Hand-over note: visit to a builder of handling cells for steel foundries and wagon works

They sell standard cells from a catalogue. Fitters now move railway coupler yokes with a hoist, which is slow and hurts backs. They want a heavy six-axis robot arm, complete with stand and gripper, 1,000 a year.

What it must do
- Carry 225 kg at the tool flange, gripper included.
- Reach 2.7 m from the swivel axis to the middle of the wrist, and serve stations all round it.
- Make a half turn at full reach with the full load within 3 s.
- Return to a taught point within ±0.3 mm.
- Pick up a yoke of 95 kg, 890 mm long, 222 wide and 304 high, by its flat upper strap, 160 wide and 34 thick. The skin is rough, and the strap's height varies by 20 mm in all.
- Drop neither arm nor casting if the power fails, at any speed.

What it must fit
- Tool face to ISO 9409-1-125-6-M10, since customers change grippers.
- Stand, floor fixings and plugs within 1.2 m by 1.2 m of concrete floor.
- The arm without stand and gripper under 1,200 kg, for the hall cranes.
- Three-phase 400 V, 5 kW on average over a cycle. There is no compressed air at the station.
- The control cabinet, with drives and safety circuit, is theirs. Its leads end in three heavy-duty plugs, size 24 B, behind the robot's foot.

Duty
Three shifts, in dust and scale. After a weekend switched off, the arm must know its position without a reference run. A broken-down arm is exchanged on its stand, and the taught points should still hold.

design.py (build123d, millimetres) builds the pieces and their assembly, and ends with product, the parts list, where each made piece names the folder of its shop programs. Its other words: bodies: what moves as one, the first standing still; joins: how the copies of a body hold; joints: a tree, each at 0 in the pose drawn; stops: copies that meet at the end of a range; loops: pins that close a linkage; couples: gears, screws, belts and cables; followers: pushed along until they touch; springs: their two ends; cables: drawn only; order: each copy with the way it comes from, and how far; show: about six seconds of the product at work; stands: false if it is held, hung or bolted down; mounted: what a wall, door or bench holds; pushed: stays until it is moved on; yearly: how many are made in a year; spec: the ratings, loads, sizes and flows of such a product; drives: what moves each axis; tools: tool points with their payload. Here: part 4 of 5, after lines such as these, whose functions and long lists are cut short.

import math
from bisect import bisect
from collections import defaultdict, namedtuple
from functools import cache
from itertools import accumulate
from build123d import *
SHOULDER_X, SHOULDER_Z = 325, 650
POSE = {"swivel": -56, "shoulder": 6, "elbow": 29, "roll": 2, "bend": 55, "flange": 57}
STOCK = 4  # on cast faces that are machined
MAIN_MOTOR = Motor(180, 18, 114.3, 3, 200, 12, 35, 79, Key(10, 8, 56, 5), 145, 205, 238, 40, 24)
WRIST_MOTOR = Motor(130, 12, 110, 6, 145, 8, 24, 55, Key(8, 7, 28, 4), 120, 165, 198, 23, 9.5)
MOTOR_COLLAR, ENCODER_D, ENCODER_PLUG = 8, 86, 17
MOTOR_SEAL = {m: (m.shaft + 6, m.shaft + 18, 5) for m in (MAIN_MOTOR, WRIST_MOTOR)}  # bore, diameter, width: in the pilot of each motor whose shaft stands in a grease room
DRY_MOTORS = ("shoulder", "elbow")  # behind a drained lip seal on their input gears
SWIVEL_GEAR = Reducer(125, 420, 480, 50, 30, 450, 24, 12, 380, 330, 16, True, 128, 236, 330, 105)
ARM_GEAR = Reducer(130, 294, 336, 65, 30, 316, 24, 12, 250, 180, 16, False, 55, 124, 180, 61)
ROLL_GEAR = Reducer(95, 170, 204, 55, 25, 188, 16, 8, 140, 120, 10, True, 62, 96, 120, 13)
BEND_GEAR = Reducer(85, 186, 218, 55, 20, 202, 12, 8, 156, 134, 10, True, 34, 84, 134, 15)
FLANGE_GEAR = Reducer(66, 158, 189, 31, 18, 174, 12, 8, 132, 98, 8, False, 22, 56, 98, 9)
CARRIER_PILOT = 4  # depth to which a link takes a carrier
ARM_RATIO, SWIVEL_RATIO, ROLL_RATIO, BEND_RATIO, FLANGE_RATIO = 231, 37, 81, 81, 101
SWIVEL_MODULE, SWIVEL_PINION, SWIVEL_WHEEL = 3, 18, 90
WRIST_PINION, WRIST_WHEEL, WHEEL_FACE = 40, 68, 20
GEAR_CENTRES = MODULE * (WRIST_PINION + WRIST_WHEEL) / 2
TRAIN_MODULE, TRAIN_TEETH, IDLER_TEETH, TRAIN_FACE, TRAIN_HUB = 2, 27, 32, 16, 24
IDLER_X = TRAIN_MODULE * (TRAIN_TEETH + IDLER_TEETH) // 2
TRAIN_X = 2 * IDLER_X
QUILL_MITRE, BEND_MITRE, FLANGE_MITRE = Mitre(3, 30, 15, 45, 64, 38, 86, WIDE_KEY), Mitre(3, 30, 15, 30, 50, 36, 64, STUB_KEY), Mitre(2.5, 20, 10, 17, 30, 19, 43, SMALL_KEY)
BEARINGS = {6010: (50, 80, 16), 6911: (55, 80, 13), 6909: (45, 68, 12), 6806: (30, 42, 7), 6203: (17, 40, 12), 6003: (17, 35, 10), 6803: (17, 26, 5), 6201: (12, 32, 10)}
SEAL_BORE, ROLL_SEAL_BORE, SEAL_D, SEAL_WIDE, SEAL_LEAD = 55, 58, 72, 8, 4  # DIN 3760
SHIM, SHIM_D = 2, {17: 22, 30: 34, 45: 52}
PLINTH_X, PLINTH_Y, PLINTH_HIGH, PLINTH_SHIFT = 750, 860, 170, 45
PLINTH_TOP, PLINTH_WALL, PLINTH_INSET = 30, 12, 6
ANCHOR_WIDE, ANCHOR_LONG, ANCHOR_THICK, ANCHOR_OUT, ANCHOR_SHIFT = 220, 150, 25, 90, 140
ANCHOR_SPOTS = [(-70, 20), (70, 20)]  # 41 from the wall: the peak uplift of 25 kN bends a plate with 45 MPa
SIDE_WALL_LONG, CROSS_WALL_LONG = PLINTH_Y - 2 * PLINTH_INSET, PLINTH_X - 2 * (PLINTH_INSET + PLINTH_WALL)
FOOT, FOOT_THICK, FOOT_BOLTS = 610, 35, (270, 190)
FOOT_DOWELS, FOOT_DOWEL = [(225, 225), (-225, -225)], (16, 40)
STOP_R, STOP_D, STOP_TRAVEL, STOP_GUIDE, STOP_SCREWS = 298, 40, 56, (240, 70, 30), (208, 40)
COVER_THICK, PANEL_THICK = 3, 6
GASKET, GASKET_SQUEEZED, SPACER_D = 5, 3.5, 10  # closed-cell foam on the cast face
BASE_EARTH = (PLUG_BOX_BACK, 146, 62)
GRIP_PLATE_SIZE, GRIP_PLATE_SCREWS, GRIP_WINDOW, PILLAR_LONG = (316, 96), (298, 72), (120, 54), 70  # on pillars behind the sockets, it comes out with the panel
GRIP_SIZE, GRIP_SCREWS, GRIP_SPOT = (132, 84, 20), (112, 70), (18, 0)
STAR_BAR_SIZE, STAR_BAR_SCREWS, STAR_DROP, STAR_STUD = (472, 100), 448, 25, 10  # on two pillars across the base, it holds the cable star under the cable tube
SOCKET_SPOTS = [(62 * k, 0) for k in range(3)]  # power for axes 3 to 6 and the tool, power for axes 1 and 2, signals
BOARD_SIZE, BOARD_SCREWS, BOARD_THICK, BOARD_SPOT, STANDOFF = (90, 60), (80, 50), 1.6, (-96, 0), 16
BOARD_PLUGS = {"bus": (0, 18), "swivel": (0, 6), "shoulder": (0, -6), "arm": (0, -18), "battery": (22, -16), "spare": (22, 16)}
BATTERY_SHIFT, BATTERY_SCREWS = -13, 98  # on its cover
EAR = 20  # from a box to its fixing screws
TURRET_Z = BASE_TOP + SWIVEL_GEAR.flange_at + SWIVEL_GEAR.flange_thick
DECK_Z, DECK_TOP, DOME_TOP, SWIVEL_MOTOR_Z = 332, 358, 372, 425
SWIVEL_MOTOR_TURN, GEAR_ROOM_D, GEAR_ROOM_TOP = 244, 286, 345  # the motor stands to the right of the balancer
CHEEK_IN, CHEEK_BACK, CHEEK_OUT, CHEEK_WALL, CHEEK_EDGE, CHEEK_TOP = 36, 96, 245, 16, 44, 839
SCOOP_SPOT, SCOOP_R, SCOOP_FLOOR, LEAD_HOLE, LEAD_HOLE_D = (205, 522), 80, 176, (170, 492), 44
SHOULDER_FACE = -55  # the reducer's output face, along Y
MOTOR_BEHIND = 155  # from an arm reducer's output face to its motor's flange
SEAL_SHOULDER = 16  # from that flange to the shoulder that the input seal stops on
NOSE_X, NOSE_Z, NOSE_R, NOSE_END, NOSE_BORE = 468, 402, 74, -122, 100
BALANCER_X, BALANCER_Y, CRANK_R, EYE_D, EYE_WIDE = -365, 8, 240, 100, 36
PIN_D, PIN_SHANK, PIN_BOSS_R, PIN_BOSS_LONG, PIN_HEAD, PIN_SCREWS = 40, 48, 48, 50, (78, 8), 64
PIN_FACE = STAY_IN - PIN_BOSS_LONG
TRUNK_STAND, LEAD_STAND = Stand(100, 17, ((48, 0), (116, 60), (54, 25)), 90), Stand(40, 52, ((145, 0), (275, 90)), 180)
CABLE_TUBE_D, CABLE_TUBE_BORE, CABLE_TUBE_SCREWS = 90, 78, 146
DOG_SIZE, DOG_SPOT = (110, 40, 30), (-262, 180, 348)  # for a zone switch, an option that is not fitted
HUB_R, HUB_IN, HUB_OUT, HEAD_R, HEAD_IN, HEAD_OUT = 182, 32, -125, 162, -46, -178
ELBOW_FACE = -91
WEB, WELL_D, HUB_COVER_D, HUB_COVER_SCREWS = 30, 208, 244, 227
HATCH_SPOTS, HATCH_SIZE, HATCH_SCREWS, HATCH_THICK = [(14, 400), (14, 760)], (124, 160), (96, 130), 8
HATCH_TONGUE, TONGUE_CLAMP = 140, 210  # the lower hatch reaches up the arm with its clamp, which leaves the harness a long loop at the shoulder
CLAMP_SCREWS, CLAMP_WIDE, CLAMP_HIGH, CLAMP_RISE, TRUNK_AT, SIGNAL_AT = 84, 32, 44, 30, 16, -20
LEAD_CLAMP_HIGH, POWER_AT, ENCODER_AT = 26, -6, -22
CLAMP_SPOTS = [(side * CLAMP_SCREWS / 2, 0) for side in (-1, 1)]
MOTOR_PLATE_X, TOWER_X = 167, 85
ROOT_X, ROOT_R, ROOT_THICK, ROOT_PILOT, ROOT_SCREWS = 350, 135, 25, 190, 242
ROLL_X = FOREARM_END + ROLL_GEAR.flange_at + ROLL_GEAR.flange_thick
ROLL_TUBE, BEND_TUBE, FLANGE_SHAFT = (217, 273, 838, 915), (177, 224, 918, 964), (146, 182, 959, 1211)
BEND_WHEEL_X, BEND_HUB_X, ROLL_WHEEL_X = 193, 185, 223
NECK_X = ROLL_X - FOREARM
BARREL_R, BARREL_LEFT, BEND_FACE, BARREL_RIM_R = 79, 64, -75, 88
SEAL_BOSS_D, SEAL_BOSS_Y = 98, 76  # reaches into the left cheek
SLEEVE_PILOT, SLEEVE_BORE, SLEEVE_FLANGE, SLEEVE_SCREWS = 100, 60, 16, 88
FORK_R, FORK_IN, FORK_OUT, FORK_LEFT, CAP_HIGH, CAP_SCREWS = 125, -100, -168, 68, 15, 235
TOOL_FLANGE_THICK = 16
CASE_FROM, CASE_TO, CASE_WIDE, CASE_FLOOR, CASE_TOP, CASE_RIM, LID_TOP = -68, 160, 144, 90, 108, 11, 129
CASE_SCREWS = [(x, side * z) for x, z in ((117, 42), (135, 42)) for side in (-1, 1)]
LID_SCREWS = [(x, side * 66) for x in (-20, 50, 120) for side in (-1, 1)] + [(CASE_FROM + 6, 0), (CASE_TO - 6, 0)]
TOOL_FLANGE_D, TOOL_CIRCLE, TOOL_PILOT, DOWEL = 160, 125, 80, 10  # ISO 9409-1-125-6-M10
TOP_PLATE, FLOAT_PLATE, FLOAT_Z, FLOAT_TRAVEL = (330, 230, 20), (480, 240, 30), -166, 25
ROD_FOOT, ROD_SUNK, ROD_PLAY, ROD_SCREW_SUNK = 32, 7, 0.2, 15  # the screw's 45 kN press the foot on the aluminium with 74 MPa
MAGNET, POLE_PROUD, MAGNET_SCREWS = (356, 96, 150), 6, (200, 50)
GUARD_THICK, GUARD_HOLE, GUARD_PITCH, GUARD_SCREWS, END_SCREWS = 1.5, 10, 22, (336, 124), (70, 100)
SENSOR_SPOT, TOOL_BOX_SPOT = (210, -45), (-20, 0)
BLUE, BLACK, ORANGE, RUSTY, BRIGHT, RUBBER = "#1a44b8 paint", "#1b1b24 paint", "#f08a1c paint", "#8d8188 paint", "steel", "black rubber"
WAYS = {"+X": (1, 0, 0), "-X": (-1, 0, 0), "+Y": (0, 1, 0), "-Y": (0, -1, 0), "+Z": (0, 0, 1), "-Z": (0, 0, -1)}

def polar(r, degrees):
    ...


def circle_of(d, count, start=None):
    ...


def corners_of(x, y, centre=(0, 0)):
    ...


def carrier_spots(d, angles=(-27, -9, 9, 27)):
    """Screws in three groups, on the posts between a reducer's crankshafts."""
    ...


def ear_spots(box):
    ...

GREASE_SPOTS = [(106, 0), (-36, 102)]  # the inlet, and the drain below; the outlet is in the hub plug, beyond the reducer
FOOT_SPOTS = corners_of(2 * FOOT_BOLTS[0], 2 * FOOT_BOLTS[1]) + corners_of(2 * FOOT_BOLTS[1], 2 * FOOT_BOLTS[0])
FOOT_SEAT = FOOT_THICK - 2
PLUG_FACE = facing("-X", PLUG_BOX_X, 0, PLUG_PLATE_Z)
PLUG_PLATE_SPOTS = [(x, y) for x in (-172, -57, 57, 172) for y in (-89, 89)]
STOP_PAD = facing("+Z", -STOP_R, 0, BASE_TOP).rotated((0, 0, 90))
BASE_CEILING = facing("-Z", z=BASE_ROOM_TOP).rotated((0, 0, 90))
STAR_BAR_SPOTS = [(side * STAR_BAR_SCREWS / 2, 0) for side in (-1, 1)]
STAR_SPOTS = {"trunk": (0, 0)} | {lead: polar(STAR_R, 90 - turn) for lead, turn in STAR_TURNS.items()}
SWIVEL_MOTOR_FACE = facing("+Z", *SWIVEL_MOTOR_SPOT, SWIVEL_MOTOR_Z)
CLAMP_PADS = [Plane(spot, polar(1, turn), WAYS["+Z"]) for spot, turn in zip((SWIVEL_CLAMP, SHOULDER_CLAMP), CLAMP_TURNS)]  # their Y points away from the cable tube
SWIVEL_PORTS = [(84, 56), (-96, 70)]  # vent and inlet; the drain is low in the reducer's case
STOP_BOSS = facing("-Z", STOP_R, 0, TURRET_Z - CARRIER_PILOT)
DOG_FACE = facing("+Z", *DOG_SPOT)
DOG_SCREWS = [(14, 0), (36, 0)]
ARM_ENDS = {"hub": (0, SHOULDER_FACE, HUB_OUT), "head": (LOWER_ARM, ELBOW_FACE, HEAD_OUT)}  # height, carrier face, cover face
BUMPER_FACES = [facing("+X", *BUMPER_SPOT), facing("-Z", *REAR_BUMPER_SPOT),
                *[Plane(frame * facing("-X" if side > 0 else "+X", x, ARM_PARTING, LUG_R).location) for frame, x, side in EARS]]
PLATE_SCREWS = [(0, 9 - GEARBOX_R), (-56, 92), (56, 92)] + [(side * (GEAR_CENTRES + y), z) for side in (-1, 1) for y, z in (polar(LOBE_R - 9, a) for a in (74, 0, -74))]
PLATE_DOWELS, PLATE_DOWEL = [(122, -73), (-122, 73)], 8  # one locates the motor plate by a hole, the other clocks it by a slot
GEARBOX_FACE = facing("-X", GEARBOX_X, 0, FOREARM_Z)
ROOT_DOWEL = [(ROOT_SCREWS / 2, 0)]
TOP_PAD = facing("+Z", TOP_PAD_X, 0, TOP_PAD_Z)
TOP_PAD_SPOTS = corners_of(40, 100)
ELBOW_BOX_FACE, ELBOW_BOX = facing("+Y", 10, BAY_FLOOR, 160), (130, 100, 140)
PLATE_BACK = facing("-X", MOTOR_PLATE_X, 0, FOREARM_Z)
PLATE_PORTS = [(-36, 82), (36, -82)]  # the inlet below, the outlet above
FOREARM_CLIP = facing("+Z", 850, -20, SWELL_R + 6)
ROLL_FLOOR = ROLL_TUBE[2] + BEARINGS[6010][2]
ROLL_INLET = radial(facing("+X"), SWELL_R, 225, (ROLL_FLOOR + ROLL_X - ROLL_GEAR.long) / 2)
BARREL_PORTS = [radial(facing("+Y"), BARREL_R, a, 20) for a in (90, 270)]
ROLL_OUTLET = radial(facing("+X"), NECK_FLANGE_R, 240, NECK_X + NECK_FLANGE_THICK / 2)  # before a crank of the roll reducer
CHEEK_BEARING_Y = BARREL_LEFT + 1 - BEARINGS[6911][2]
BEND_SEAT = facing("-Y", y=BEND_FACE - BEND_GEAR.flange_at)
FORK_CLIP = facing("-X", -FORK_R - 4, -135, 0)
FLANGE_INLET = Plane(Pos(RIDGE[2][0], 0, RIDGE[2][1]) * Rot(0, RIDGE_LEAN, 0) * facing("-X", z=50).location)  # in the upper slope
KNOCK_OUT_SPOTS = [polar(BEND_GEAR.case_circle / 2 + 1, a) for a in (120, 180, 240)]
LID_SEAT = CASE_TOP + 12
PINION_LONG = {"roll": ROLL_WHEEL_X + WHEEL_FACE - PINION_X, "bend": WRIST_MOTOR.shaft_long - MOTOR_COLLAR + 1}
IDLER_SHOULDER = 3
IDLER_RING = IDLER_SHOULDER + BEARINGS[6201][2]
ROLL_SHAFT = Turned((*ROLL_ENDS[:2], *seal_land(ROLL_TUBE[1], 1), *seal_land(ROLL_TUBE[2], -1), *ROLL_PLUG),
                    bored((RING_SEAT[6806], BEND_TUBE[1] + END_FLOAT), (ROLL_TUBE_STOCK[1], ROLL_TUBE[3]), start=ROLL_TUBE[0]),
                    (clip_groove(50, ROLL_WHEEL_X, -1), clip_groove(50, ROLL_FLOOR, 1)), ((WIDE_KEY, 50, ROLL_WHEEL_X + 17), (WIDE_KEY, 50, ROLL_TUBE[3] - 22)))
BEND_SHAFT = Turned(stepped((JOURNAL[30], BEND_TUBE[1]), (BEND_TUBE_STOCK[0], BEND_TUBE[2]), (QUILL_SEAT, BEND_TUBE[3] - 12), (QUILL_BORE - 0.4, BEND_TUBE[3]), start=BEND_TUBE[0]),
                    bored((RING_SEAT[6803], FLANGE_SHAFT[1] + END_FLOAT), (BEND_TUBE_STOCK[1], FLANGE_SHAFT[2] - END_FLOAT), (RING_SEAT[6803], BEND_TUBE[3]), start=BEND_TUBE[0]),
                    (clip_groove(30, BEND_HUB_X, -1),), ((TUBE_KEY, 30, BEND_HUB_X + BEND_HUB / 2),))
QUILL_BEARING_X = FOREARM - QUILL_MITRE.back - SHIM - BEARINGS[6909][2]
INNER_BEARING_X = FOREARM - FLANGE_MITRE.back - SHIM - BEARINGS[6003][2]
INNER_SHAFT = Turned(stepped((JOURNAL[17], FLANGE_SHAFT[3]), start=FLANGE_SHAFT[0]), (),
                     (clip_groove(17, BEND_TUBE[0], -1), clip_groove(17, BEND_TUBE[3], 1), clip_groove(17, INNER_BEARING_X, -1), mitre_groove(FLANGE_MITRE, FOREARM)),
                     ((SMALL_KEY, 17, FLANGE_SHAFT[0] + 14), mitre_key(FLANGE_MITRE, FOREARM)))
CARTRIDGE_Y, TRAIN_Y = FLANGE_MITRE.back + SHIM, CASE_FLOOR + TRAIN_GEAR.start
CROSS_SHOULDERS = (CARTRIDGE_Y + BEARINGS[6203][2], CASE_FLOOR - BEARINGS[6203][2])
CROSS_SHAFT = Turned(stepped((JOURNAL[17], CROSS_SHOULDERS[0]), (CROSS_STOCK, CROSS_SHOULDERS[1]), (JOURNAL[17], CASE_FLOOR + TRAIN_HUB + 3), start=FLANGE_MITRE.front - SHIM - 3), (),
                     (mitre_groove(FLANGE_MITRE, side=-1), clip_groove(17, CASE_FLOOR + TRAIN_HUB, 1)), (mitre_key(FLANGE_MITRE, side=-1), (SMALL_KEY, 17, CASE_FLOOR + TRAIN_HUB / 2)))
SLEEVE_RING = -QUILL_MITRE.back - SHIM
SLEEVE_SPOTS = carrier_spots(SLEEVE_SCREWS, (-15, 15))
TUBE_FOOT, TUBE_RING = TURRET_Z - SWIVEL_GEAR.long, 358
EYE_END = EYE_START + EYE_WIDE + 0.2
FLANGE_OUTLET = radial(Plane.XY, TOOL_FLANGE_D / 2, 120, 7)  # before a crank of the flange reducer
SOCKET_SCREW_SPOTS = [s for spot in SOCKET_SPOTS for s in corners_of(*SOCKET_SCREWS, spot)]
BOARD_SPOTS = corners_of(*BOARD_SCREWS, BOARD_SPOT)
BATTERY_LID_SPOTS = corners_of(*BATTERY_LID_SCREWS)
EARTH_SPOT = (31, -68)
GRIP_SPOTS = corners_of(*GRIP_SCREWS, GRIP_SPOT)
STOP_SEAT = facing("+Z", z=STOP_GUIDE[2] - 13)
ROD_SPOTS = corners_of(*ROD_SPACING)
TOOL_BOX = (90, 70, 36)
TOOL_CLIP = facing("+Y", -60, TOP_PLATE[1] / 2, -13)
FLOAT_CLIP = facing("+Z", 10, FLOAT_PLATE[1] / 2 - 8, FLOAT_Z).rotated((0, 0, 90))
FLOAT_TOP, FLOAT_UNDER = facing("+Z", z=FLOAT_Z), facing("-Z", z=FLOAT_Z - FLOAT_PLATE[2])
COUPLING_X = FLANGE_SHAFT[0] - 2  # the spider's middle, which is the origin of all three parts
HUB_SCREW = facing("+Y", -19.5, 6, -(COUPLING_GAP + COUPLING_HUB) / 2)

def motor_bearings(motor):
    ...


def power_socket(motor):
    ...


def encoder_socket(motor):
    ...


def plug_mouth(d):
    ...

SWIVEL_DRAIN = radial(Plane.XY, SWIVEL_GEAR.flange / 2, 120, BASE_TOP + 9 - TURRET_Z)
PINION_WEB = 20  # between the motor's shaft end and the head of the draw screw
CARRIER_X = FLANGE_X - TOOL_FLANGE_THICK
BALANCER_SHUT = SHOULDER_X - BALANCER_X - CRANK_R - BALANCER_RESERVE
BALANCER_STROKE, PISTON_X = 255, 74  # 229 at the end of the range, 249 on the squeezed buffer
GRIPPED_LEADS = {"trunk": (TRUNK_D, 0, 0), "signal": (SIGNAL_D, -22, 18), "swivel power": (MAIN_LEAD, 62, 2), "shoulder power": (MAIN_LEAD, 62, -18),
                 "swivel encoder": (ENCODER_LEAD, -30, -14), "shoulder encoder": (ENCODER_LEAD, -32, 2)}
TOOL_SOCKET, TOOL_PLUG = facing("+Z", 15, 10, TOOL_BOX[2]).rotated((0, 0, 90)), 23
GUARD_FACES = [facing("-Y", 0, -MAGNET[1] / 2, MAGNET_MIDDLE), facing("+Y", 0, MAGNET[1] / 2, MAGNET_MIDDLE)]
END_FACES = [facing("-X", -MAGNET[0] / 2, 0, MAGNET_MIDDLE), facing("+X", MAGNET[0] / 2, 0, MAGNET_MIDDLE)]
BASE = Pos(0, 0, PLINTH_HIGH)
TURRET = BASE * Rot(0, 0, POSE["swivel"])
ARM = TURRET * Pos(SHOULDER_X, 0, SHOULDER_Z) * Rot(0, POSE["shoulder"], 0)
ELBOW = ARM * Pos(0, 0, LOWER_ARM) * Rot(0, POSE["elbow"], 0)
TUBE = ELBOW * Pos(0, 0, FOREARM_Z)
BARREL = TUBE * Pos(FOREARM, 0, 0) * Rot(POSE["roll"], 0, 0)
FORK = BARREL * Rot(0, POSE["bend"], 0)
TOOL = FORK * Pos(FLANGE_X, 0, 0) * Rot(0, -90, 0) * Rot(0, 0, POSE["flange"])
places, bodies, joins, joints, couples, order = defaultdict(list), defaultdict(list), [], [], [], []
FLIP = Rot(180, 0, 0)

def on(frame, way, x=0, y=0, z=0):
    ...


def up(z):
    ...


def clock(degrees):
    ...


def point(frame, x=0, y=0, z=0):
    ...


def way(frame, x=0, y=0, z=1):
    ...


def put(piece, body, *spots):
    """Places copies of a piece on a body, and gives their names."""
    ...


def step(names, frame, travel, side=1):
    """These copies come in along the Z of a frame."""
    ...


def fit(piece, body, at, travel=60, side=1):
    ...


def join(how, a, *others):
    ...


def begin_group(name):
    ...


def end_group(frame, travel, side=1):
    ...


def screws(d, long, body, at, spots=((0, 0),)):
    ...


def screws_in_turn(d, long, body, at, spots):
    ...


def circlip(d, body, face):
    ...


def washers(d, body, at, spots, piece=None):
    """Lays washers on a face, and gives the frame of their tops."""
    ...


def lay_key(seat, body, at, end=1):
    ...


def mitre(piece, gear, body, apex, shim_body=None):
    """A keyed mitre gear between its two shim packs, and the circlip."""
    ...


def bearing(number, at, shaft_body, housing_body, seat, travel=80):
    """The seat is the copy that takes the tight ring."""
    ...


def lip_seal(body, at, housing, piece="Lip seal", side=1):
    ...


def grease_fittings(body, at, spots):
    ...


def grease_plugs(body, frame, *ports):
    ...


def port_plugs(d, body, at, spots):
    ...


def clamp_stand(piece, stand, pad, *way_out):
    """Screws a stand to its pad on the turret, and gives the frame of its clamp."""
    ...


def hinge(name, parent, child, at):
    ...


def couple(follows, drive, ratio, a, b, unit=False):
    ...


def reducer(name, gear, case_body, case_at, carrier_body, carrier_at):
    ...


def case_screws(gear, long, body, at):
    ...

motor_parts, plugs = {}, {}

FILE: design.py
def servo(axis, motor, body, at, turn=0, bearing_body=None):
    """A servo motor whose rotor is the body '<axis> rotor'; turn clocks its sockets."""
    size, case = "Main" if motor is MAIN_MOTOR else "Wrist", at * clock(turn)
    front, rear = motor_bearings(motor)
    motor_parts[axis] = put(f"{size} stator", body, case) + put(f"{size} rotor", f"{axis} rotor", at)
    rest = put(f"{size} brake", body, case) + put(f"{size} encoder", body, case) + put(f"{size} motor bearing", bearing_body or body, case * up(front)) + put(f"{size} motor bearing", body, case * up(rear))
    if axis not in DRY_MOTORS:
        rest += put(f"{size} motor seal", body, case * up(motor.pilot_long - MOTOR_SEAL[motor][2]))
    step(motor_parts[axis] + rest, at, 100, -1)


def bolt_servo(axis, motor, body, at, turn, leads):
    """Screws a motor down and plugs it in; leads clocks the two plugs."""
    screws(motor.screw, 35 if motor is MAIN_MOTOR else 25, body, at * clock(turn) * up(-motor.flange) * FLIP, circle_of(motor.circle, 4))
    for kind, socket, d, lead in (("encoder", encoder_socket, ENCODER_PLUG, leads[1]), ("power", power_socket, motor.plug, leads[0])):
        seat = at * clock(turn) * socket(motor).location * clock(lead)
        fit(f"Plug M{d}", body, seat, 14)
        plugs[axis, kind] = [body, point(seat, *plug_mouth(d)), way(seat, -1, 0, 0)]


def main_servo(axis, body, at, pinion, turn, leads):
    begin_group(f"{axis} motor")
    servo(axis, MAIN_MOTOR, body, at, turn)
    gear = fit(pinion, f"{axis} rotor", at, 90)
    screws(12, 45, f"{axis} rotor", at * up(MAIN_MOTOR.shaft_long + PINION_WEB))
    end_group(at, 320, -1)
    bolt_servo(axis, MAIN_MOTOR, body, at, turn, leads)
    hinge(f"{axis} rotor", body, f"{axis} rotor", at)
    return gear


# ---------------------------------------------------------------- Plinth: MAG fillet welds
FLOOR = Location()
PLINTH = Pos(0, PLINTH_SHIFT, 0)
anchors = step(put("Anchor plate", "base", *[PLINTH * clock(turn) * Pos(side * ANCHOR_SHIFT, size / 2 + ANCHOR_OUT - ANCHOR_LONG / 2)
                                             for turn, size, side in ((0, PLINTH_Y, 1), (90, PLINTH_X, -1), (180, PLINTH_Y, -1), (270, PLINTH_X, 1))]), FLOOR, 50)
side_walls = step(put("Side wall", "base", *[PLINTH * Pos(side * (CROSS_WALL_LONG + PLINTH_WALL) / 2, 0, ANCHOR_THICK) * clock(90) for side in (-1, 1)]), FLOOR, 50)
wall_lines = [PLINTH_SHIFT + side * (SIDE_WALL_LONG - PLINTH_WALL) / 2 for side in (1, -1)] + [side * sum(FOOT_BOLTS) / 2 for side in (1, -1)]
cross_walls = step(put("Cross wall", "base", *[Pos(0, y, ANCHOR_THICK) for y in wall_lines]), FLOOR, 150)
join("weld", fit("Plinth deck", "base", PLINTH * up(PLINTH_HIGH - PLINTH_TOP)), *side_walls, *cross_walls)
for wall in cross_walls:
    join("weld", wall, *side_walls)
for anchor, wall in zip(anchors, (cross_walls[0], side_walls[0], cross_walls[1], side_walls[1])):
    join("weld", anchor, wall)
anchor_bolts = step(put("Anchor bolt", "base", *[plate * Pos(*spot, ANCHOR_THICK) for plate in places["Anchor plate"] for spot in ANCHOR_SPOTS]), FLOOR, 200)
round_seat, diamond_seat = [BASE * Pos(x, y, -FOOT_DOWEL[1] / 2) * clock(math.degrees(math.atan2(y, x))) for x, y in FOOT_DOWELS]
join("press", "Plinth deck-1", *step(put("Foot dowel", "base", round_seat) + put("Diamond pin", "base", diamond_seat), FLOOR, 30))

# ---------------------------------------------------------------- Swivel
begin_group("pedestal")
fit("Base", "base", BASE)
SWIVEL_CASE, SWIVEL_OUT = BASE * up(TURRET_Z), TURRET * up(TURRET_Z)
step(reducer("Swivel", SWIVEL_GEAR, "base", SWIVEL_CASE, "turret", SWIVEL_OUT) + put("Centre gear", "centre gear", SWIVEL_OUT), BASE, 100)
case_screws(SWIVEL_GEAR, 50, "base", SWIVEL_CASE * up(-SWIVEL_GEAR.flange_at))
grease_plugs("base", SWIVEL_CASE, SWIVEL_DRAIN)
STOP = BASE * STOP_PAD.location
fit("Stop slider", "stop slider", STOP)
fit("Stop guide", "base", STOP, 80)
screws(12, 35, "base", STOP * STOP_SEAT.location, corners_of(*STOP_SCREWS))
joints.append({"name": "swivel stop", "type": "slide", "on": "base", "moves": "stop slider", "at": point(STOP), "axis": way(STOP, 1, 0, 0), "range": [-STOP_TRAVEL, STOP_TRAVEL]})
begin_group("turret")
join("press", fit("Turret", "turret", TURRET), fit("Stop pin", "turret", TURRET * STOP_BOSS.location))
end_group(TURRET, 100)
screws(16, 150, "turret", SWIVEL_OUT * up(-SWIVEL_GEAR.long) * FLIP, carrier_spots(SWIVEL_GEAR.out_circle))
begin_group("cable tube")
fit("Cable tube", "turret", TURRET)
fit("Tube O-ring", "turret", TURRET * up(TUBE_RING), 20)
for mouth in (on(TURRET, "-Z", z=TUBE_FOOT - 8), on(TURRET, "+Z", z=DOME_TOP)):
    join("press", fit("Tube grommet", "turret", mouth, 20), "Cable tube-1")
end_group(TURRET, 400, -1)
screws(6, 16, "turret", on(TURRET, "-Z", z=TUBE_FOOT - 8), circle_of(CABLE_TUBE_SCREWS, 4))
# The leads are drawn through the tube and the star bar, and the star is shut round them with the swivel at zero, while the base is open below
CEILING = BASE * BASE_CEILING.location
STAR = CEILING * up(STAR_DROP + PANEL_THICK)
step(put("Star pillar", "base", *[CEILING * Pos(*spot) for spot in STAR_BAR_SPOTS]), CEILING, 200)
fit("Star bar", "base", CEILING * up(STAR_DROP), 200)
screws(6, 16, "base", STAR, STAR_BAR_SPOTS)
fit("Cable star", "base", STAR, 200)
screws(5, 25, "base", STAR * up(GRIP_SIZE[2]), corners_of(*GRIP_SCREWS))
end_group(BASE, 100)
for x, y in FOOT_SPOTS:
    fit("Washer M20", "base", BASE * Pos(x, y, FOOT_SEAT), 20)
screws_in_turn(20, 65, "base", BASE * up(FOOT_SEAT + 3), FOOT_SPOTS)
hinge("swivel", "base", "turret", SWIVEL_CASE)
hinge("centre gear", "turret", "centre gear", SWIVEL_OUT)
PINION_TURN = 180 / SWIVEL_PINION + 180 - SWIVEL_MOTOR_TURN
pinion = main_servo("swivel", "turret", TURRET * SWIVEL_MOTOR_FACE.location * FLIP * clock(PINION_TURN), "Swivel pinion", -PINION_TURN, (0, 0))
couple("centre gear", "swivel", -SWIVEL_RATIO, "Centre gear-1", "Swivel carrier-1", True)
couple("swivel rotor", "centre gear", SWIVEL_WHEEL / SWIVEL_PINION, pinion, "Centre gear-1")
grease_fittings("turret", TURRET * up(DOME_TOP), SWIVEL_PORTS[::-1])
join("press", fit("Nose cap", "turret", on(TURRET, "-Y", NOSE_X, NOSE_END, NOSE_Z)), "Turret-1")
fit("Zone dog", "turret", TURRET * DOG_FACE.location, 20)
screws(8, 40, "turret", TURRET * DOG_FACE.location * up(DOG_SIZE[2]), DOG_SCREWS)
LEFT_CLAMP = clamp_stand("Lead stand", LEAD_STAND, CLAMP_PADS[1], (0, 0, 10), (0, -70, 0), (0, 0, 450))
fit("Lead clamp", "turret", LEFT_CLAMP * clock(180))
screws(6, 35, "turret", LEFT_CLAMP * up(LEAD_CLAMP_HIGH), CLAMP_SPOTS)
join("press", fit("Lead grommet", "turret", on(TURRET, "+Y", LEAD_HOLE[0], SCOOP_FLOOR - CHEEK_WALL, LEAD_HOLE[1]), 100), "Turret-1")


# ---------------------------------------------------------------- Shoulder and elbow: the same drive twice
def arm_reducer(body, housing, case_at, end):
    z, face, _ = ARM_ENDS[end]
    lip_seal(body, case_at * up(SEAL_SHOULDER - SEAL_WIDE - MOTOR_BEHIND), housing, side=-1)
    parts = step(reducer("Arm", ARM_GEAR, body, case_at, "lower arm", on(ARM, "-Y", 0, face, z)), case_at, 260)
    case_screws(ARM_GEAR, 50, body, case_at * up(-ARM_GEAR.flange_at))
    return parts[1]


def finish_arm_joint(axis, body, case_at, end, carrier, turn, leads):
    z, face, out = ARM_ENDS[end]
    screws(16, 55, "lower arm", on(ARM, "-Y", 0, face - WEB, z), carrier_spots(ARM_GEAR.out_circle))
    join("press", fit("Hub plug", "lower arm", on(ARM, "-Y", 0, out, z), 80), "Lower arm-1")
    fit("Drain plug", "lower arm", on(ARM, "-Y", 0, out - COVER_THICK, z), 12)
    fit("Hub cover", "lower arm", on(ARM, "-Y", 0, out, z))
    screws(6, 12, "lower arm", on(ARM, "-Y", 0, out - COVER_THICK, z), circle_of(HUB_COVER_SCREWS, 6))
    port_plugs(20, body, case_at * up(-MOTOR_BEHIND) * FLIP, GREASE_SPOTS)
    couple(f"{axis} rotor", axis, ARM_RATIO if end == "hub" else -ARM_RATIO, main_servo(axis, body, case_at * up(-MOTOR_BEHIND), "Arm input gear", turn, leads), carrier, True)


SHOULDER_CASE, ELBOW_CASE = on(TURRET, "-Y", SHOULDER_X, SHOULDER_FACE, SHOULDER_Z), on(ELBOW, "-Y", y=ELBOW_FACE)
hinge("shoulder", "turret", "lower arm", on(ARM, "+Y"))
hinge("elbow", "lower arm", "forearm", on(ELBOW, "+Y"))
carrier = arm_reducer("turret", "Turret-1", SHOULDER_CASE, "hub")
step(put("Lower arm", "lower arm", ARM), SHOULDER_CASE, 320)
finish_arm_joint("shoulder", "turret", SHOULDER_CASE, "hub", carrier, 180, (0, 0))
for seat in BUMPER_FACES:
    fit("Bumper", "lower arm", ARM * seat.location, 30)

REAR_PIN, CRANK_PIN = on(TURRET, "+Y", BALANCER_X, PIN_FACE, SHOULDER_Z), on(ARM, "+Y", -CRANK_R, PIN_FACE)
BALANCER_LINE = CRANK_PIN.position - REAR_PIN.position
BALANCER = Plane(point(REAR_PIN, z=BALANCER_Y - PIN_FACE), x_dir=BALANCER_LINE, z_dir=way(REAR_PIN, z=-1)).location
BALANCER_OUT = BALANCER_LINE.length - BALANCER_SHUT
# The balancer is lowered in and pinned empty, when its rod slides freely, and is then charged
step(put("Balancer cylinder", "balancer", BALANCER) + put("Balancer rod", "balancer rod", BALANCER * Pos(BALANCER_LINE.length, 0)), TURRET, 300)
for body, pin_at in (("turret", REAR_PIN), ("lower arm", CRANK_PIN)):
    fit("Balancer pin", body, pin_at, 110, -1)
    screws(6, 20, body, pin_at * FLIP * up(PIN_HEAD[1]), circle_of(PIN_SCREWS, 4))
    circlip(PIN_D, body, pin_at * up(EYE_END))
hinge("balancer swing", "turret", "balancer", BALANCER)

joints.append({"name": "balancer stroke", "type": "slide", "on": "balancer", "moves": "balancer rod", "at": point(BALANCER, PISTON_X), "axis": way(BALANCER, 1, 0, 0), "range": [-BALANCER_OUT, BALANCER_STROKE - BALANCER_OUT]})

# The trunk stand goes on after the shoulder's reducer and the lower arm, which come in over its place
RIGHT_CLAMP = clamp_stand("Trunk stand", TRUNK_STAND, CLAMP_PADS[0], (0, 0, 10), (0, -200, 0))
TRUNK_CLAMP = RIGHT_CLAMP * up(LEAD_CLAMP_HIGH)
fit("Lead clamp", "turret", RIGHT_CLAMP)
fit("Harness clamp", "turret", TRUNK_CLAMP)
screws(6, 80, "turret", TRUNK_CLAMP * up(CLAMP_HIGH), CLAMP_SPOTS)
HATCHES = [on(ARM, "-Y", x, HEAD_OUT, z) for x, z in HATCH_SPOTS]
ARM_CLAMPS = [HATCHES[0] * Pos(0, TONGUE_CLAMP), HATCHES[1]]
for piece, tongue, hatch, clamp_at in zip(("Long hatch", "Hatch"), (HATCH_TONGUE, 0), HATCHES, ARM_CLAMPS):
    fit(piece, "lower arm", hatch * Pos(0, tongue / 2))
    screws(6, 16, "lower arm", hatch * up(HATCH_THICK), corners_of(*HATCH_SCREWS))
    step(put("Clamp spacer", "lower arm", *[clamp_at * Pos(*spot, HATCH_THICK) for spot in CLAMP_SPOTS]), clamp_at, 20)
    fit("Harness clamp", "lower arm", clamp_at * up(HATCH_THICK + CLAMP_RISE))
    screws(6, 80, "lower arm", clamp_at * up(HATCH_THICK + CLAMP_RISE + CLAMP_HIGH), CLAMP_SPOTS)

begin_group("elbow housing")
fit("Elbow housing", "forearm", ELBOW)
carrier = arm_reducer("forearm", "Elbow housing-1", ELBOW_CASE, "head")
JUNCTION = ELBOW * ELBOW_BOX_FACE.location
fit("Junction box", "forearm", JUNCTION, 150)
screws(6, 12, "forearm", JUNCTION * up(3), ear_spots(ELBOW_BOX))
end_group(ELBOW_CASE, 300, -1)
finish_arm_joint("elbow", "forearm", ELBOW_CASE, "head", carrier, 0, (180, 180))

# ---------------------------------------------------------------- Forearm and its three shafts
SHAFTS, WRIST = on(TUBE, "+X"), on(BARREL, "+X")
ROLLED = SHAFTS * clock(POSE["roll"])


def ahead(x):
    return SHAFTS * up(x)


def astern(x):
    return SHAFTS * up(x) * FLIP


join("press", fit("Dowel", "forearm", ahead(ROOT_X - 10) * Pos(*ROOT_DOWEL[0]), 20), "Elbow housing-1")
step(put("Forearm", "forearm", TUBE), SHAFTS, 60)
screws_in_turn(12, 50, "forearm", washers(12, "forearm", ahead(ROOT_X + ROOT_THICK), circle_of(ROOT_SCREWS, 12), "Root washer"), circle_of(ROOT_SCREWS, 12))
fit("Roll shaft", "roll shaft", ROLLED, 800, -1)
lip_seal("forearm", astern(ROLL_TUBE[1] + SEAL_LEAD + SEAL_WIDE), "Elbow housing-1", "Roll seal")
lip_seal("forearm", ahead(ROLL_TUBE[2] - SEAL_LEAD - SEAL_WIDE), "Forearm-1", "Roll seal")
bearing(6010, astern(ROLL_TUBE[1]), "roll shaft", "forearm", "Roll shaft-1", 100)
bearing(6010, ahead(ROLL_TUBE[2]), "roll shaft", "forearm", "Roll shaft-1")
circlip(50, "roll shaft", ahead(ROLL_FLOOR))
for seat, end in zip(ROLL_SHAFT.keys, (-1, 1)):
    lay_key(seat, "roll shaft", ROLLED, end)
fit("Roll wheel", "roll shaft", ROLLED * up(ROLL_WHEEL_X), 80, -1)
circlip(50, "roll shaft", astern(ROLL_WHEEL_X))

# The roll reducer, the two inner shafts and the barrel are built up on the bench, and go in from the front as one
ROLL_OUT = WRIST * up(NECK_X)
begin_group("wrist unit")
step(reducer("Roll", ROLL_GEAR, "forearm", ahead(ROLL_X), "barrel", ROLL_OUT) + put("Roll input gear", "roll shaft", ROLL_OUT), SHAFTS, 80)
fit("Bevel sleeve", "barrel", WRIST)
screws(6, 25, "barrel", ROLL_OUT * up(SLEEVE_FLANGE - CARRIER_PILOT), SLEEVE_SPOTS)
begin_group("bend shaft")
join("press", fit("Bend shaft", "bend shaft", ROLLED), fit("Bevel quill", "bend shaft", ROLLED))
bearing(6909, ahead(QUILL_BEARING_X), "bend shaft", "barrel", "Bevel quill-1")
end_group(ROLLED, 1000)
fit("Snap ring 68", "barrel", WRIST * up(SLEEVE_RING))
mitre("Quill mitre gear", QUILL_MITRE, "bend shaft", WRIST)
begin_group("inner shaft")
fit("Inner shaft", "flange rotor", ROLLED)
bearing(6803, ahead(FLANGE_SHAFT[2]), "flange rotor", "bend shaft", "Inner shaft-1", 260)  # slid on warm
circlip(17, "flange rotor", ahead(BEND_TUBE[3]))
circlip(17, "flange rotor", astern(INNER_BEARING_X))
bearing(6003, ahead(INNER_BEARING_X), "flange rotor", "bend shaft", "Inner shaft-1")
end_group(ROLLED, 1100)
fit("Snap ring 35", "bend shaft", ahead(INNER_BEARING_X + BEARINGS[6003][2]))
mitre("Flange mitre gear", FLANGE_MITRE, "flange rotor", WRIST, "bend share")
step(put("Wrist barrel", "barrel", BARREL), WRIST, 280)
screws(10, 110, "barrel", ROLL_OUT * up(-ROLL_GEAR.long) * FLIP, carrier_spots(ROLL_GEAR.out_circle))
end_group(WRIST, 800)
case_screws(ROLL_GEAR, 40, "forearm", ahead(ROLL_X - ROLL_GEAR.flange_at))

bearing(6806, astern(BEND_TUBE[1]), "bend shaft", "roll shaft", "Bend shaft-1")
fit("Shim 30", "bend shaft", astern(ROLL_TUBE[0]))
lay_key(BEND_SHAFT.keys[0], "bend shaft", ROLLED, -1)
fit("Bend wheel", "bend shaft", ROLLED * up(BEND_HUB_X), 60, -1)
circlip(30, "bend shaft", astern(BEND_HUB_X))
bearing(6803, astern(FLANGE_SHAFT[1]), "flange rotor", "bend shaft", "Inner shaft-1")
circlip(17, "flange rotor", astern(BEND_TUBE[0]))
lay_key(INNER_SHAFT.keys[0], "flange rotor", ROLLED, -1)
SPIDER = ROLLED * up(COUPLING_X)


def coupling_hub(piece, at, shaft):
    join("clamp", fit(piece, "flange rotor", at), shaft)
    screws(6, 16, "flange rotor", at * HUB_SCREW.location)


# Each hub is clamped on its shaft in the open; the jaws plug into the spider as the motor goes in
coupling_hub("Shaft hub", SPIDER * FLIP, "Inner shaft-1")
fit("Coupling spider", "flange rotor", SPIDER, 30, -1)

join("press", "Elbow housing-1", *step(put("Plate dowel", "forearm", *[ELBOW * GEARBOX_FACE.location * Pos(*spot, -10) for spot in PLATE_DOWELS]), SHAFTS, 30, -1))
begin_group("motor plate")
fit("Motor plate", "forearm", ELBOW)
grease_fittings("forearm", ELBOW * PLATE_BACK.offset(STOCK).location, PLATE_PORTS)
end_group(SHAFTS, 80, -1)
screws_in_turn(8, 25, "forearm", ELBOW * PLATE_BACK.offset(-9).location, PLATE_SCREWS)


def meshed(turn, line, teeth, mate):
    """The angle of a gear that meshes with one at the angle turn; line points from that one to this."""
    return line + 180 + 180 / mate - (turn - line) * teeth / mate


for axis, line, long, lead in (("roll", 180, 40, 150), ("bend", 0, 20, 70)):
    turn = meshed(POSE["roll"], line, WRIST_WHEEL, WRIST_PINION)
    seat = ahead(MOTOR_PLATE_X) * Pos(*polar(GEAR_CENTRES, line)) * clock(turn)
    begin_group(f"{axis} motor")
    servo(axis, WRIST_MOTOR, "forearm", seat, line - 90 - turn, "roll share" if axis == "bend" else None)
    fit(f"{axis.title()} pinion", f"{axis} rotor", seat * up(MOTOR_COLLAR))
    fit("End washer", f"{axis} rotor", seat * up(MOTOR_COLLAR + PINION_LONG[axis]))
    screws(8, long, f"{axis} rotor", seat * up(MOTOR_COLLAR + PINION_LONG[axis] + 3))
    end_group(seat, 120, -1)
    bolt_servo(axis, WRIST_MOTOR, "forearm", seat * clock(-turn), line - 90, (lead, 90))
begin_group("flange motor")
servo("flange", WRIST_MOTOR, "forearm", ROLLED * up(TOWER_X), -POSE["roll"])
coupling_hub("Motor hub", SPIDER, motor_parts["flange"][1])
end_group(ROLLED, 120, -1)
bolt_servo("flange", WRIST_MOTOR, "forearm", ahead(TOWER_X), 0, (30, 90))

# ---------------------------------------------------------------- Wrist
# The fork rides on the bend reducer's two main bearings and, 178 from their middle, on this one, which takes 7 of its 14 kN at most
bearing(6911, on(BARREL, "+Y", y=CHEEK_BEARING_Y), "fork", "barrel", "Wrist barrel-1")
lip_seal("barrel", on(BARREL, "-Y", y=SEAL_BOSS_Y), "Wrist barrel-1", "Cheek seal", -1)
begin_group("fork")
fit("Wrist fork", "fork", FORK)
for spot in KNOCK_OUT_SPOTS:
    fit("Drain plug", "fork", on(FORK, "+Y", y=FORK_IN) * Pos(*spot), 12)
end_group(on(FORK, "+X"), 250)

BEND_OUT, BEND_CASE = on(BARREL, "+Y", y=BEND_FACE), on(FORK, "+Y", y=BEND_FACE)
BEND_INPUT = on(BARREL, "+Y") * clock(180 / BEND_MITRE.teeth)
begin_group("bend reducer")
step(reducer("Bend", BEND_GEAR, "fork", BEND_CASE, "barrel", BEND_OUT) + put("Bend input shaft", "bend input", BEND_INPUT * up(BEND_FACE)), BEND_OUT, 60)
mitre("Bend mitre gear", BEND_MITRE, "bend input", BEND_INPUT)
end_group(BEND_OUT, 160, -1)
case_screws(BEND_GEAR, 35, "fork", FORK * BEND_SEAT.offset(BEND_GEAR.flange_thick).location)
screws(10, 100, "barrel", BEND_OUT * up(-BEND_GEAR.long) * FLIP, carrier_spots(BEND_GEAR.out_circle))
CAP = on(FORK, "-Y", y=FORK_OUT)
fit("Cheek cap", "fork", CAP)
screws(5, 14, "fork", CAP * up(6), circle_of(CAP_SCREWS, 8))
fit("Drain plug", "fork", CAP * up(CAP_HIGH))

# The train in the left cheek: cross shaft, idler, cross shaft
first_turn = 180 / FLANGE_MITRE.teeth - POSE["bend"]
idler_turn = meshed(first_turn, 0, TRAIN_TEETH, IDLER_TEETH)
second_turn = meshed(idler_turn, 0, IDLER_TEETH, TRAIN_TEETH)
CHEEK_SIDE = on(FORK, "+Y")
TRAIN = {"first cross shaft": CHEEK_SIDE * clock(first_turn), "second cross shaft": CHEEK_SIDE * Pos(TRAIN_X, 0) * clock(second_turn)}
IDLER = CHEEK_SIDE * Pos(IDLER_X, 0) * clock(idler_turn)
begin_group("gear cheek")
fit("Gear case", "fork", FORK)
for body, shaft_at in TRAIN.items():
    cartridge = fit("Cartridge", "fork", shaft_at, 40, -1)
    join("press", cartridge, "Gear case-1")
    shaft = fit("Cross shaft", body, shaft_at, 100)
    bearing(6203, shaft_at * up(CROSS_SHOULDERS[1]), body, "fork", shaft)
    bearing(6203, shaft_at * up(CROSS_SHOULDERS[0]) * FLIP, body, "fork", shaft)
    mitre("Flange mitre gear", FLANGE_MITRE, body, shaft_at * FLIP)
    lay_key(CROSS_SHAFT.keys[1], body, shaft_at)
    fit("Train gear", body, shaft_at * up(CASE_FLOOR))
    circlip(17, body, shaft_at * up(CASE_FLOOR + TRAIN_HUB))
join("press", fit("Idler pin", "fork", IDLER), "Gear case-1")
begin_group("idler")
fit("Idler gear", "idler", IDLER * up(TRAIN_Y))
bearing(6201, IDLER * up(TRAIN_Y + IDLER_SHOULDER), "fork", "idler", "Idler gear-1")
fit("Snap ring 32", "idler", IDLER * up(TRAIN_Y + IDLER_RING))
end_group(IDLER, 40)
circlip(12, "fork", IDLER * up(TRAIN_Y + IDLER_RING))
end_group(CHEEK_SIDE, 120)
screws(8, 35, "fork", CHEEK_SIDE * up(CASE_FLOOR), CASE_SCREWS)
step(put("Gear cover", "fork", FORK), CHEEK_SIDE, 40)
screws(5, 20, "fork", CHEEK_SIDE * up(LID_SEAT), LID_SCREWS)
fit("Drain plug", "fork", CHEEK_SIDE * Pos(IDLER_X, 0, LID_TOP))

FLANGE_CASE, FLANGE_OUT = on(FORK, "+X", CARRIER_X), on(TOOL, "-Z", z=TOOL_FLANGE_THICK)
FLANGE_INPUT = on(FORK, "-X", TRAIN_X) * clock(second_turn + 180 / FLANGE_MITRE.teeth)
begin_group("flange reducer")
step(reducer("Flange", FLANGE_GEAR, "fork", FLANGE_CASE, "tool", FLANGE_OUT) + put("Flange input shaft", "flange input", FLANGE_INPUT * up(TRAIN_X - CARRIER_X) * FLIP), FLANGE_OUT, 60)
mitre("Flange mitre gear", FLANGE_MITRE, "flange input", FLANGE_INPUT)
end_group(FLANGE_OUT, 100)
case_screws(FLANGE_GEAR, 30, "fork", FLANGE_CASE * up(-FLANGE_GEAR.flange_at))
begin_group("tool flange")  # its dowel is pressed in on the bench, where an anvil backs it
join("press", fit("Tool flange", "tool", FLANGE_OUT), fit("Dowel", "tool", TOOL * Pos(TOOL_CIRCLE / 2, 0, -10.5), 20, -1))
end_group(FLANGE_OUT, 60)
screws(8, 20, "tool", FLANGE_OUT * up(TOOL_FLANGE_THICK - 9), carrier_spots(FLANGE_GEAR.out_circle))
# Each reducer of the wrist is filled through one port until the grease comes out of the other
grease_plugs("forearm", TUBE, ROLL_INLET)
grease_plugs("barrel", BARREL, ROLL_OUTLET, *BARREL_PORTS)
grease_plugs("fork", FORK, FLANGE_INLET)
grease_plugs("tool", FLANGE_OUT, FLANGE_OUTLET)

hinge("roll", "forearm", "barrel", ROLL_OUT)
hinge("bend", "barrel", "fork", CHEEK_SIDE)
hinge("flange", "fork", "tool", TOOL)
hinge("roll shaft", "forearm", "roll shaft", ahead(ROLL_TUBE[1]))
hinge("roll rotor", "forearm", "roll rotor", ahead(MOTOR_PLATE_X) * Pos(-GEAR_CENTRES, 0))
hinge("bend input", "fork", "bend input", BEND_OUT)
hinge("bend shaft", "barrel", "bend shaft", ahead(QUILL_BEARING_X))
hinge("flange input", "fork", "flange input", FLANGE_INPUT)
for body, shaft_at in (*TRAIN.items(), ("idler", IDLER)):
    hinge(body, "fork", body, shaft_at * up(CASE_FLOOR))
# The wrist is a differential: the bend motor also turns with the roll, the flange motor with the roll and the bend.
hinge("roll share", "forearm", "roll share", ahead(MOTOR_PLATE_X) * Pos(GEAR_CENTRES, 0))
hinge("bend rotor", "roll share", "bend rotor", ahead(MOTOR_PLATE_X) * Pos(GEAR_CENTRES, 0))
hinge("bend share", "barrel", "bend share", WRIST * up(-FLANGE_MITRE.back - SHIM))
hinge("flange rotor", "bend share", "flange rotor", WRIST * up(-FLANGE_MITRE.back - SHIM))
SPUR_RATIO = -WRIST_WHEEL / WRIST_PINION
couple("roll shaft", "roll", ROLL_RATIO, "Roll input gear-1", "Roll carrier-1", True)
couple("roll rotor", "roll shaft", SPUR_RATIO, "Roll pinion-1", "Roll wheel-1")
couple("bend input", "bend", -BEND_RATIO, "Bend input shaft-1", "Bend carrier-1", True)
couple("bend shaft", "bend input", (1 - BEND_RATIO) / BEND_RATIO, "Quill mitre gear-1", "Bend mitre gear-1")  # the pair is 1:1; the ratio holds the fork's own turn
couple("roll share", "roll", SPUR_RATIO, "Bend pinion-1", "Bend wheel-1")
couple("bend rotor", "bend shaft", SPUR_RATIO, "Bend pinion-1", "Bend wheel-1")
couple("flange input", "flange", FLANGE_RATIO, "Flange input shaft-1", "Flange carrier-1", True)
couple("second cross shaft", "flange input", 1, "Flange mitre gear-3", "Flange mitre gear-4")
couple("idler", "second cross shaft", -TRAIN_TEETH / IDLER_TEETH, "Idler gear-1", "Train gear-2")
couple("first cross shaft", "idler", -IDLER_TEETH / TRAIN_TEETH, "Train gear-1", "Idler gear-1")
couple("bend share", "bend", 1, "Flange mitre gear-1", "Flange mitre gear-2")
couple("flange rotor", "first cross shaft", 1, "Flange mitre gear-1", "Flange mitre gear-2")

# ---------------------------------------------------------------- Plug panel, with its Z pointing into the base
PANEL = BASE * PLUG_FACE.offset(GASKET_SQUEEZED + PANEL_THICK).location * FLIP
GRIP = PANEL * up(PANEL_THICK + PILLAR_LONG) * FLIP
GRIP_BACK = GRIP * up(-PANEL_THICK)
BOARD = GRIP_BACK * Pos(*BOARD_SPOT, STANDOFF) * clock(180)
BATTERY_HATCH = PANEL * Pos(*BOARD_SPOT) * FLIP
BATTERY_FRONT = BATTERY_HATCH * up(GASKET_SQUEEZED + PANEL_THICK)
BATTERY, BATTERY_SIZE = BATTERY_FRONT * FLIP * Pos(BATTERY_SHIFT, 0, PANEL_THICK) * clock(90), (BATTERY_SCREWS - 2 * EAR, 36, 20)
EARTH_POINTS = [on(BASE, "-X", *BASE_EARTH), PANEL * Pos(*EARTH_SPOT, PANEL_THICK)]


def earth_screw(at, long):
    fit("Earth lug", "base", at, 20)
    screws(6, long, "base", at * up(2))


earth_screw(EARTH_POINTS[0], 10)
fit("Panel gasket", "base", BASE * PLUG_FACE.location)
step(put("Panel spacer", "base", *[BASE * PLUG_FACE.location * Pos(*spot) for spot in PLUG_PLATE_SPOTS]), PANEL, 20, -1)
begin_group("plug panel")
fit("Plug panel", "base", PANEL)
step(put("Socket", "base", *[PANEL * Pos(*spot) * FLIP for spot in SOCKET_SPOTS]), PANEL, 40, -1)
screws(4, 10, "base", PANEL * FLIP * up(5), SOCKET_SCREW_SPOTS)
earth_screw(EARTH_POINTS[1], 8)
step(put("Pillar", "base", *[PANEL * Pos(*spot, PANEL_THICK) for spot in corners_of(*GRIP_PLATE_SCREWS)]), PANEL, 20)
begin_group("grip plate")
fit("Grip plate", "base", GRIP_BACK)
join("press", "Grip plate-1", *step(put("Standoff", "base", *[GRIP_BACK * Pos(*spot) for spot in BOARD_SPOTS]), GRIP, 20, -1))
fit("Battery board", "base", BOARD)
screws(3, 8, "base", GRIP_BACK * up(STANDOFF + BOARD_THICK), BOARD_SPOTS)
fit("Cable frame", "base", GRIP)
screws(5, 25, "base", GRIP * up(GRIP_SIZE[2]), GRIP_SPOTS)
end_group(PANEL, 60)
screws(6, 16, "base", GRIP_BACK * FLIP, corners_of(*GRIP_PLATE_SCREWS))
end_group(PANEL, 110, -1)
screws(6, 20, "base", PANEL * FLIP, PLUG_PLATE_SPOTS)
# The battery comes out on its cover, with its lead still plugged in; the new one goes on the board's spare header first
fit("Battery gasket", "base", BATTERY_HATCH)
step(put("Panel spacer", "base", *[BATTERY_HATCH * Pos(*spot) for spot in BATTERY_LID_SPOTS]), BATTERY_HATCH, 20)
begin_group("battery cover")
fit("Battery cover", "base", BATTERY_FRONT * FLIP)
fit("Battery pack", "base", BATTERY)
screws(4, 8, "base", BATTERY * up(3), ear_spots(BATTERY_SIZE))
end_group(BATTERY_HATCH, 60)
screws(6, 16, "base", BATTERY_FRONT, BATTERY_LID_SPOTS)

# ---------------------------------------------------------------- Gripper
FLOAT, UNDER = TOOL * FLOAT_TOP.location, TOOL * FLOAT_UNDER.location
MAGNET_TOP, TERMINALS = UNDER * FLIP, FLOAT * Pos(*TOOL_BOX_SPOT)
ROD_PLACES = [TOOL * Pos(*spot) for spot in ROD_SPOTS]
fit("Centring ring", "tool", TOOL * up(-5), 20, -1)
begin_group("top plate")
fit("Top plate", "tool", TOOL)
join("press", "Top plate-1", *step(put("Guide bush", "tool", *ROD_PLACES), TOOL, 40, -1))
end_group(TOOL, 40, -1)
screws(10, 35, "tool", washers(10, "tool", on(TOOL, "-Z", z=-TOP_PLATE[2]), circle_of(TOOL_CIRCLE, 6)), circle_of(TOOL_CIRCLE, 6))
begin_group("magnet head")
fit("Float plate", "magnet", TOOL)
step(put("Guide rod", "magnet", *ROD_PLACES), TOOL, 20)
screws(12, 30, "magnet", washers(12, "magnet", UNDER * up(-ROD_SCREW_SUNK), ROD_SPOTS), ROD_SPOTS)
fit("Magnet", "magnet", MAGNET_TOP, 40, -1)
screws(12, 55, "magnet", washers(12, "magnet", FLOAT, corners_of(*MAGNET_SCREWS)), corners_of(*MAGNET_SCREWS))
for piece, faces, spacing in (("Magnet guard", GUARD_FACES, GUARD_SCREWS), ("Magnet end", END_FACES, END_SCREWS)):
    for side in faces:
        fit(piece, "magnet", MAGNET_TOP * side.location, 20)
        screws(5, 10, "magnet", MAGNET_TOP * side.location * up(GUARD_THICK), corners_of(*spacing))
fit("Sensor", "magnet", TOOL * Pos(*SENSOR_SPOT) * FLOAT_UNDER.location)
fit("Terminal box", "magnet", TERMINALS)
screws(6, 12, "magnet", TERMINALS * up(3), ear_spots(TOOL_BOX))
fit(f"Plug M{TOOL_PLUG}", "magnet", TERMINALS * TOOL_SOCKET.location, 14)
gripper_springs = step(put("Gripper spring", "magnet", *[rod * up(FLOAT_Z) for rod in ROD_PLACES]), TOOL, 180)
end_group(TOOL, 60, -1)
step(put("Stop washer", "magnet", *ROD_PLACES), TOOL, 20)
screws(12, 20, "magnet", TOOL * up(3), ROD_SPOTS)
joints.append({"name": "float", "type": "slide", "on": "tool", "moves": "magnet", "at": point(TOOL), "axis": way(TOOL), "range": [0, FLOAT_TRAVEL]})
join("magnet", fit("Coupler yoke", "magnet", MAGNET_TOP * up(-MAGNET[2]), 60, -1), "Magnet-1")

CLIPS = [("forearm", ELBOW * TOP_PAD.location * Pos(*TOP_PAD_SPOTS[3]) * clock(180)), ("forearm", TUBE * FOREARM_CLIP.location * clock(180)), ("fork", FORK * FORK_CLIP.location),
         ("tool", TOOL * TOOL_CLIP.location), ("magnet", TOOL * FLOAT_CLIP.location)]
for body, clip_at in CLIPS:
    fit("Cable clip", body, clip_at)
    screws(6, 12, body, clip_at * up(3))

# ================================================================ Harness
# The cabinet, with its six drives, safety board and stop button, is left out; the stop cuts the drives and drops the brakes.
# Rails, all from the cabinet:
#   motors    3 x 400 V from one drive each: axes 1 to 3 20 A (50 A peak) on 4 mm2 and 70 A contacts, 4 to 6 8.5 A (21 A peak) on 1.5 mm2 and 40 A contacts
#   brakes    24 V, 1 A each, from the brake relays: power sockets, two cores in each motor's power lead
#   magnet    200 V pulse, 12 A, from its own controller; sensor 24 V, 0.1 A, to a cabinet input: power socket, trunk, tool cable
#   earth     from the power sockets to a screw each on base and panel, and by a core of each lead to the motors and the magnet
#   encoders  5 V, 0.9 A, and their serial bus to the drives: signal socket, battery board
#   back-up   3.6 V, 0.3 mA, from the battery pack through the board's diodes to all six encoders
# Axes 1 and 2 have leads of their own; axes 3 to 6 and the tool share the trunk and the signal cable as far as the junction box.
# The trunk's socket has two 2 x 70 A modules (axis 3), three 4 x 40 A (nine phases, two magnet cores) and one 12 x 10 A (eight brake, three sensor cores).
# Axes 1 and 2 each have two 2 x 70 A modules and one 12 x 10 A. The modules, 34 x 15, unclip and go through the turret and the tube on their leads.
# All six leads through the swivel are torsion cables for 360 degrees a metre, laid untwisted with the swivel at zero, and greased in the star and the tube.
# They twist between the cable star in the base and the clamps on the turret's two stands. The five thin ones wind round the trunk, and draw the length for that through the star.
# The frame behind the sockets keeps all pull from sockets, plugs and board. Each lead lies in a bow in the base, which lets the panel come out by 120 with frame and board.
cables = []

# For each lead: the radius of its bow in the base, its heading after that, the radius of its bend up into the star, and its way from there to the clamp
TUBE_LEADS = {
    "trunk": (100, -65, 100, [(-6, 7, 275), (1, -6, 375), (21, -43, 458), (54, -102, 523)]),
    "signal": (90, 175, 90, [(12, 23, 248), (22, 13, 360), (54, -42, 450), (93, -114, 520)]),
    "swivel power": (100, -170, 110, [(19, 0, 244), (23, -7, 359), (41, -47, 440), (83, -125, 507)]),
    "swivel encoder": (70, 150, 55, [(23, 11, 246), (27, 6, 355), (59, -48, 441), (100, -120, 503)]),
    "shoulder power": (80, -135, 100, [(-30, 6, 260), (-23, 16, 359), (8, 52, 461), (16, 101, 557)]),
    "shoulder encoder": (55, -150, 55, [(-4, 28, 247), (3, 26, 353), (14, 61, 453), (26, 105, 549)])}
UP, DOWN, FORWARD, BACK, LEFT, RIGHT = (WAYS[w] for w in ("+Z", "-Z", "+X", "-X", "+Y", "-Y"))
FRAMES = {"base": BASE, "turret": TURRET, "lower arm": ARM, "forearm": ELBOW, "barrel": BARREL, "fork": FORK, "tool": TOOL, "magnet": TOOL}


def via(body, spot, heading, frame=None):
    frame = frame or FRAMES[body]
    return [body, point(frame, *spot), way(frame, *heading)]


def cable(d, *through, finish=RUBBER):
    cables.append({"d": d, "finish": finish, "through": list(through)})


def from_socket(k, x, y):
    return via("base", (SOCKET_SPOTS[k][0] + x, y, 20), UP, PANEL)


def from_board(x, y):
    return via("base", (x, y, BOARD_THICK), UP, BOARD)


def back_to_the_frame(plug, lead):
    """A half circle from a header on the board, which faces the battery's cover."""
    start, end = Vector(point(GRIP.inverse() * BOARD, *BOARD_PLUGS[plug])[:2]), Vector(GRIPPED_LEADS[lead][1:])
    return [from_board(*BOARD_PLUGS[plug]), via("base", start + (0, 0, GRIP_SIZE[2]), UP, GRIP), via("base", (start + end) / 2 + (0, 0, GRIP_SIZE[2] + (end - start).length / 2), end - start, GRIP)]


def reverse(stop):
    return [*stop[:2], [-v for v in stop[2]]]


def quarter_bend(body, end, before, after, r):
    """A quarter circle that turns a lead from one heading to another, and ends at a point."""
    before, after = Vector(before), Vector(after)
    return [via(body, Vector(end) + (before * (sin - 1) - after * cos) * r, before * cos + after * sin) for cos, sin in (polar(1, a) for a in (0, 45, 90))]


def bow(start, end, heading, r):
    """In the base: an arc to one side from a start along X, a straight, and an arc back into that heading."""
    side = -math.copysign(1, heading)
    first, last = start + Vector(0, side * r), end + Vector(polar(r, heading - side * 90))
    line = last - first
    straight = math.sqrt(max(1, line.X ** 2 + line.Y ** 2 - 4 * r * r))
    swing = math.degrees(math.atan2(line.Y, line.X) + side * math.atan2(2 * r, straight))
    out, back = (r * abs(math.radians(a)) for a in (swing, swing - heading))
    long = out + straight + back
    stops = [(first, -side, swing * f, out * f / long) for f in (0.5, 1)] + [(last, side, swing + (heading - swing) * f, (out + straight + back * f) / long) for f in (0, 1 / 3, 2 / 3)]
    return [via("base", Vector(centre.X, centre.Y, start.Z + line.Z * t * t * (3 - 2 * t)) + Vector(polar(r, a + 90 * hand)), (*polar(long, a), 6 * line.Z * t * (1 - t)))
            for centre, hand, a, t in stops]


def through_the_swivel(lead, clamp, at, high):
    """Through the cable frame, round the base, up through the cable star and the tube, and through a clamp on the turret."""
    bow_r, heading, r, free_run = TUBE_LEADS[lead]
    _, x, y = GRIPPED_LEADS[lead]
    behind_frame = Vector(point(BASE.inverse() * GRIP_BACK, x, y, -GRIP_SIZE[2]))
    foot = Vector(point(BASE.inverse() * STAR, *STAR_SPOTS[lead], GRIP_SIZE[2]))
    run = [point(TURRET.inverse() * STAR, *STAR_SPOTS[lead]), *free_run, point(TURRET.inverse() * clamp, at, -CLAMP_WIDE / 2, high / 2)]
    return [via("base", (x, y, GRIP_SIZE[2]), DOWN, GRIP), via("base", behind_frame, FORWARD), *bow(behind_frame, foot - Vector(*polar(r, heading), r), heading, bow_r),
            *quarter_bend("base", foot, polar(1, heading), UP, r), via("base", foot + (0, 0, GRIP_SIZE[2]), UP),
            *[via("turret", spot, Vector(after) - Vector(before)) for before, spot, after in zip(run, run[1:], run[2:])],
            *[via("turret", (at, side * CLAMP_WIDE / 2, high / 2), LEFT, clamp) for side in (-1, 1)]]


def up_the_arm(x):
    return [via("lower arm", (x, y, HATCH_THICK + CLAMP_RISE + CLAMP_HIGH / 2), (0, 1, 0), clamp) for clamp in ARM_CLAMPS for y in (-18, 18)]


def into_the_cheek(at, r, off):
    """From the left clamp forward over a half circle, down past the reducer's seat, and out through the cheek's grommet."""
    top, hole = Vector(point(TURRET.inverse() * LEFT_CLAMP, at, CLAMP_WIDE / 2, LEAD_CLAMP_HIGH / 2)), Vector(LEAD_HOLE[0] + off, 156, LEAD_HOLE[1] + off)
    return [*quarter_bend("turret", top + (r, 0, r), UP, FORWARD, r)[1:], *quarter_bend("turret", top + (2 * r, 0, 0), FORWARD, DOWN, r)[1:],
            *quarter_bend("turret", hole, Vector(DOWN).rotate(Axis.Y, -30), LEFT, r), via("turret", hole + (0, 36, 0), LEFT)]
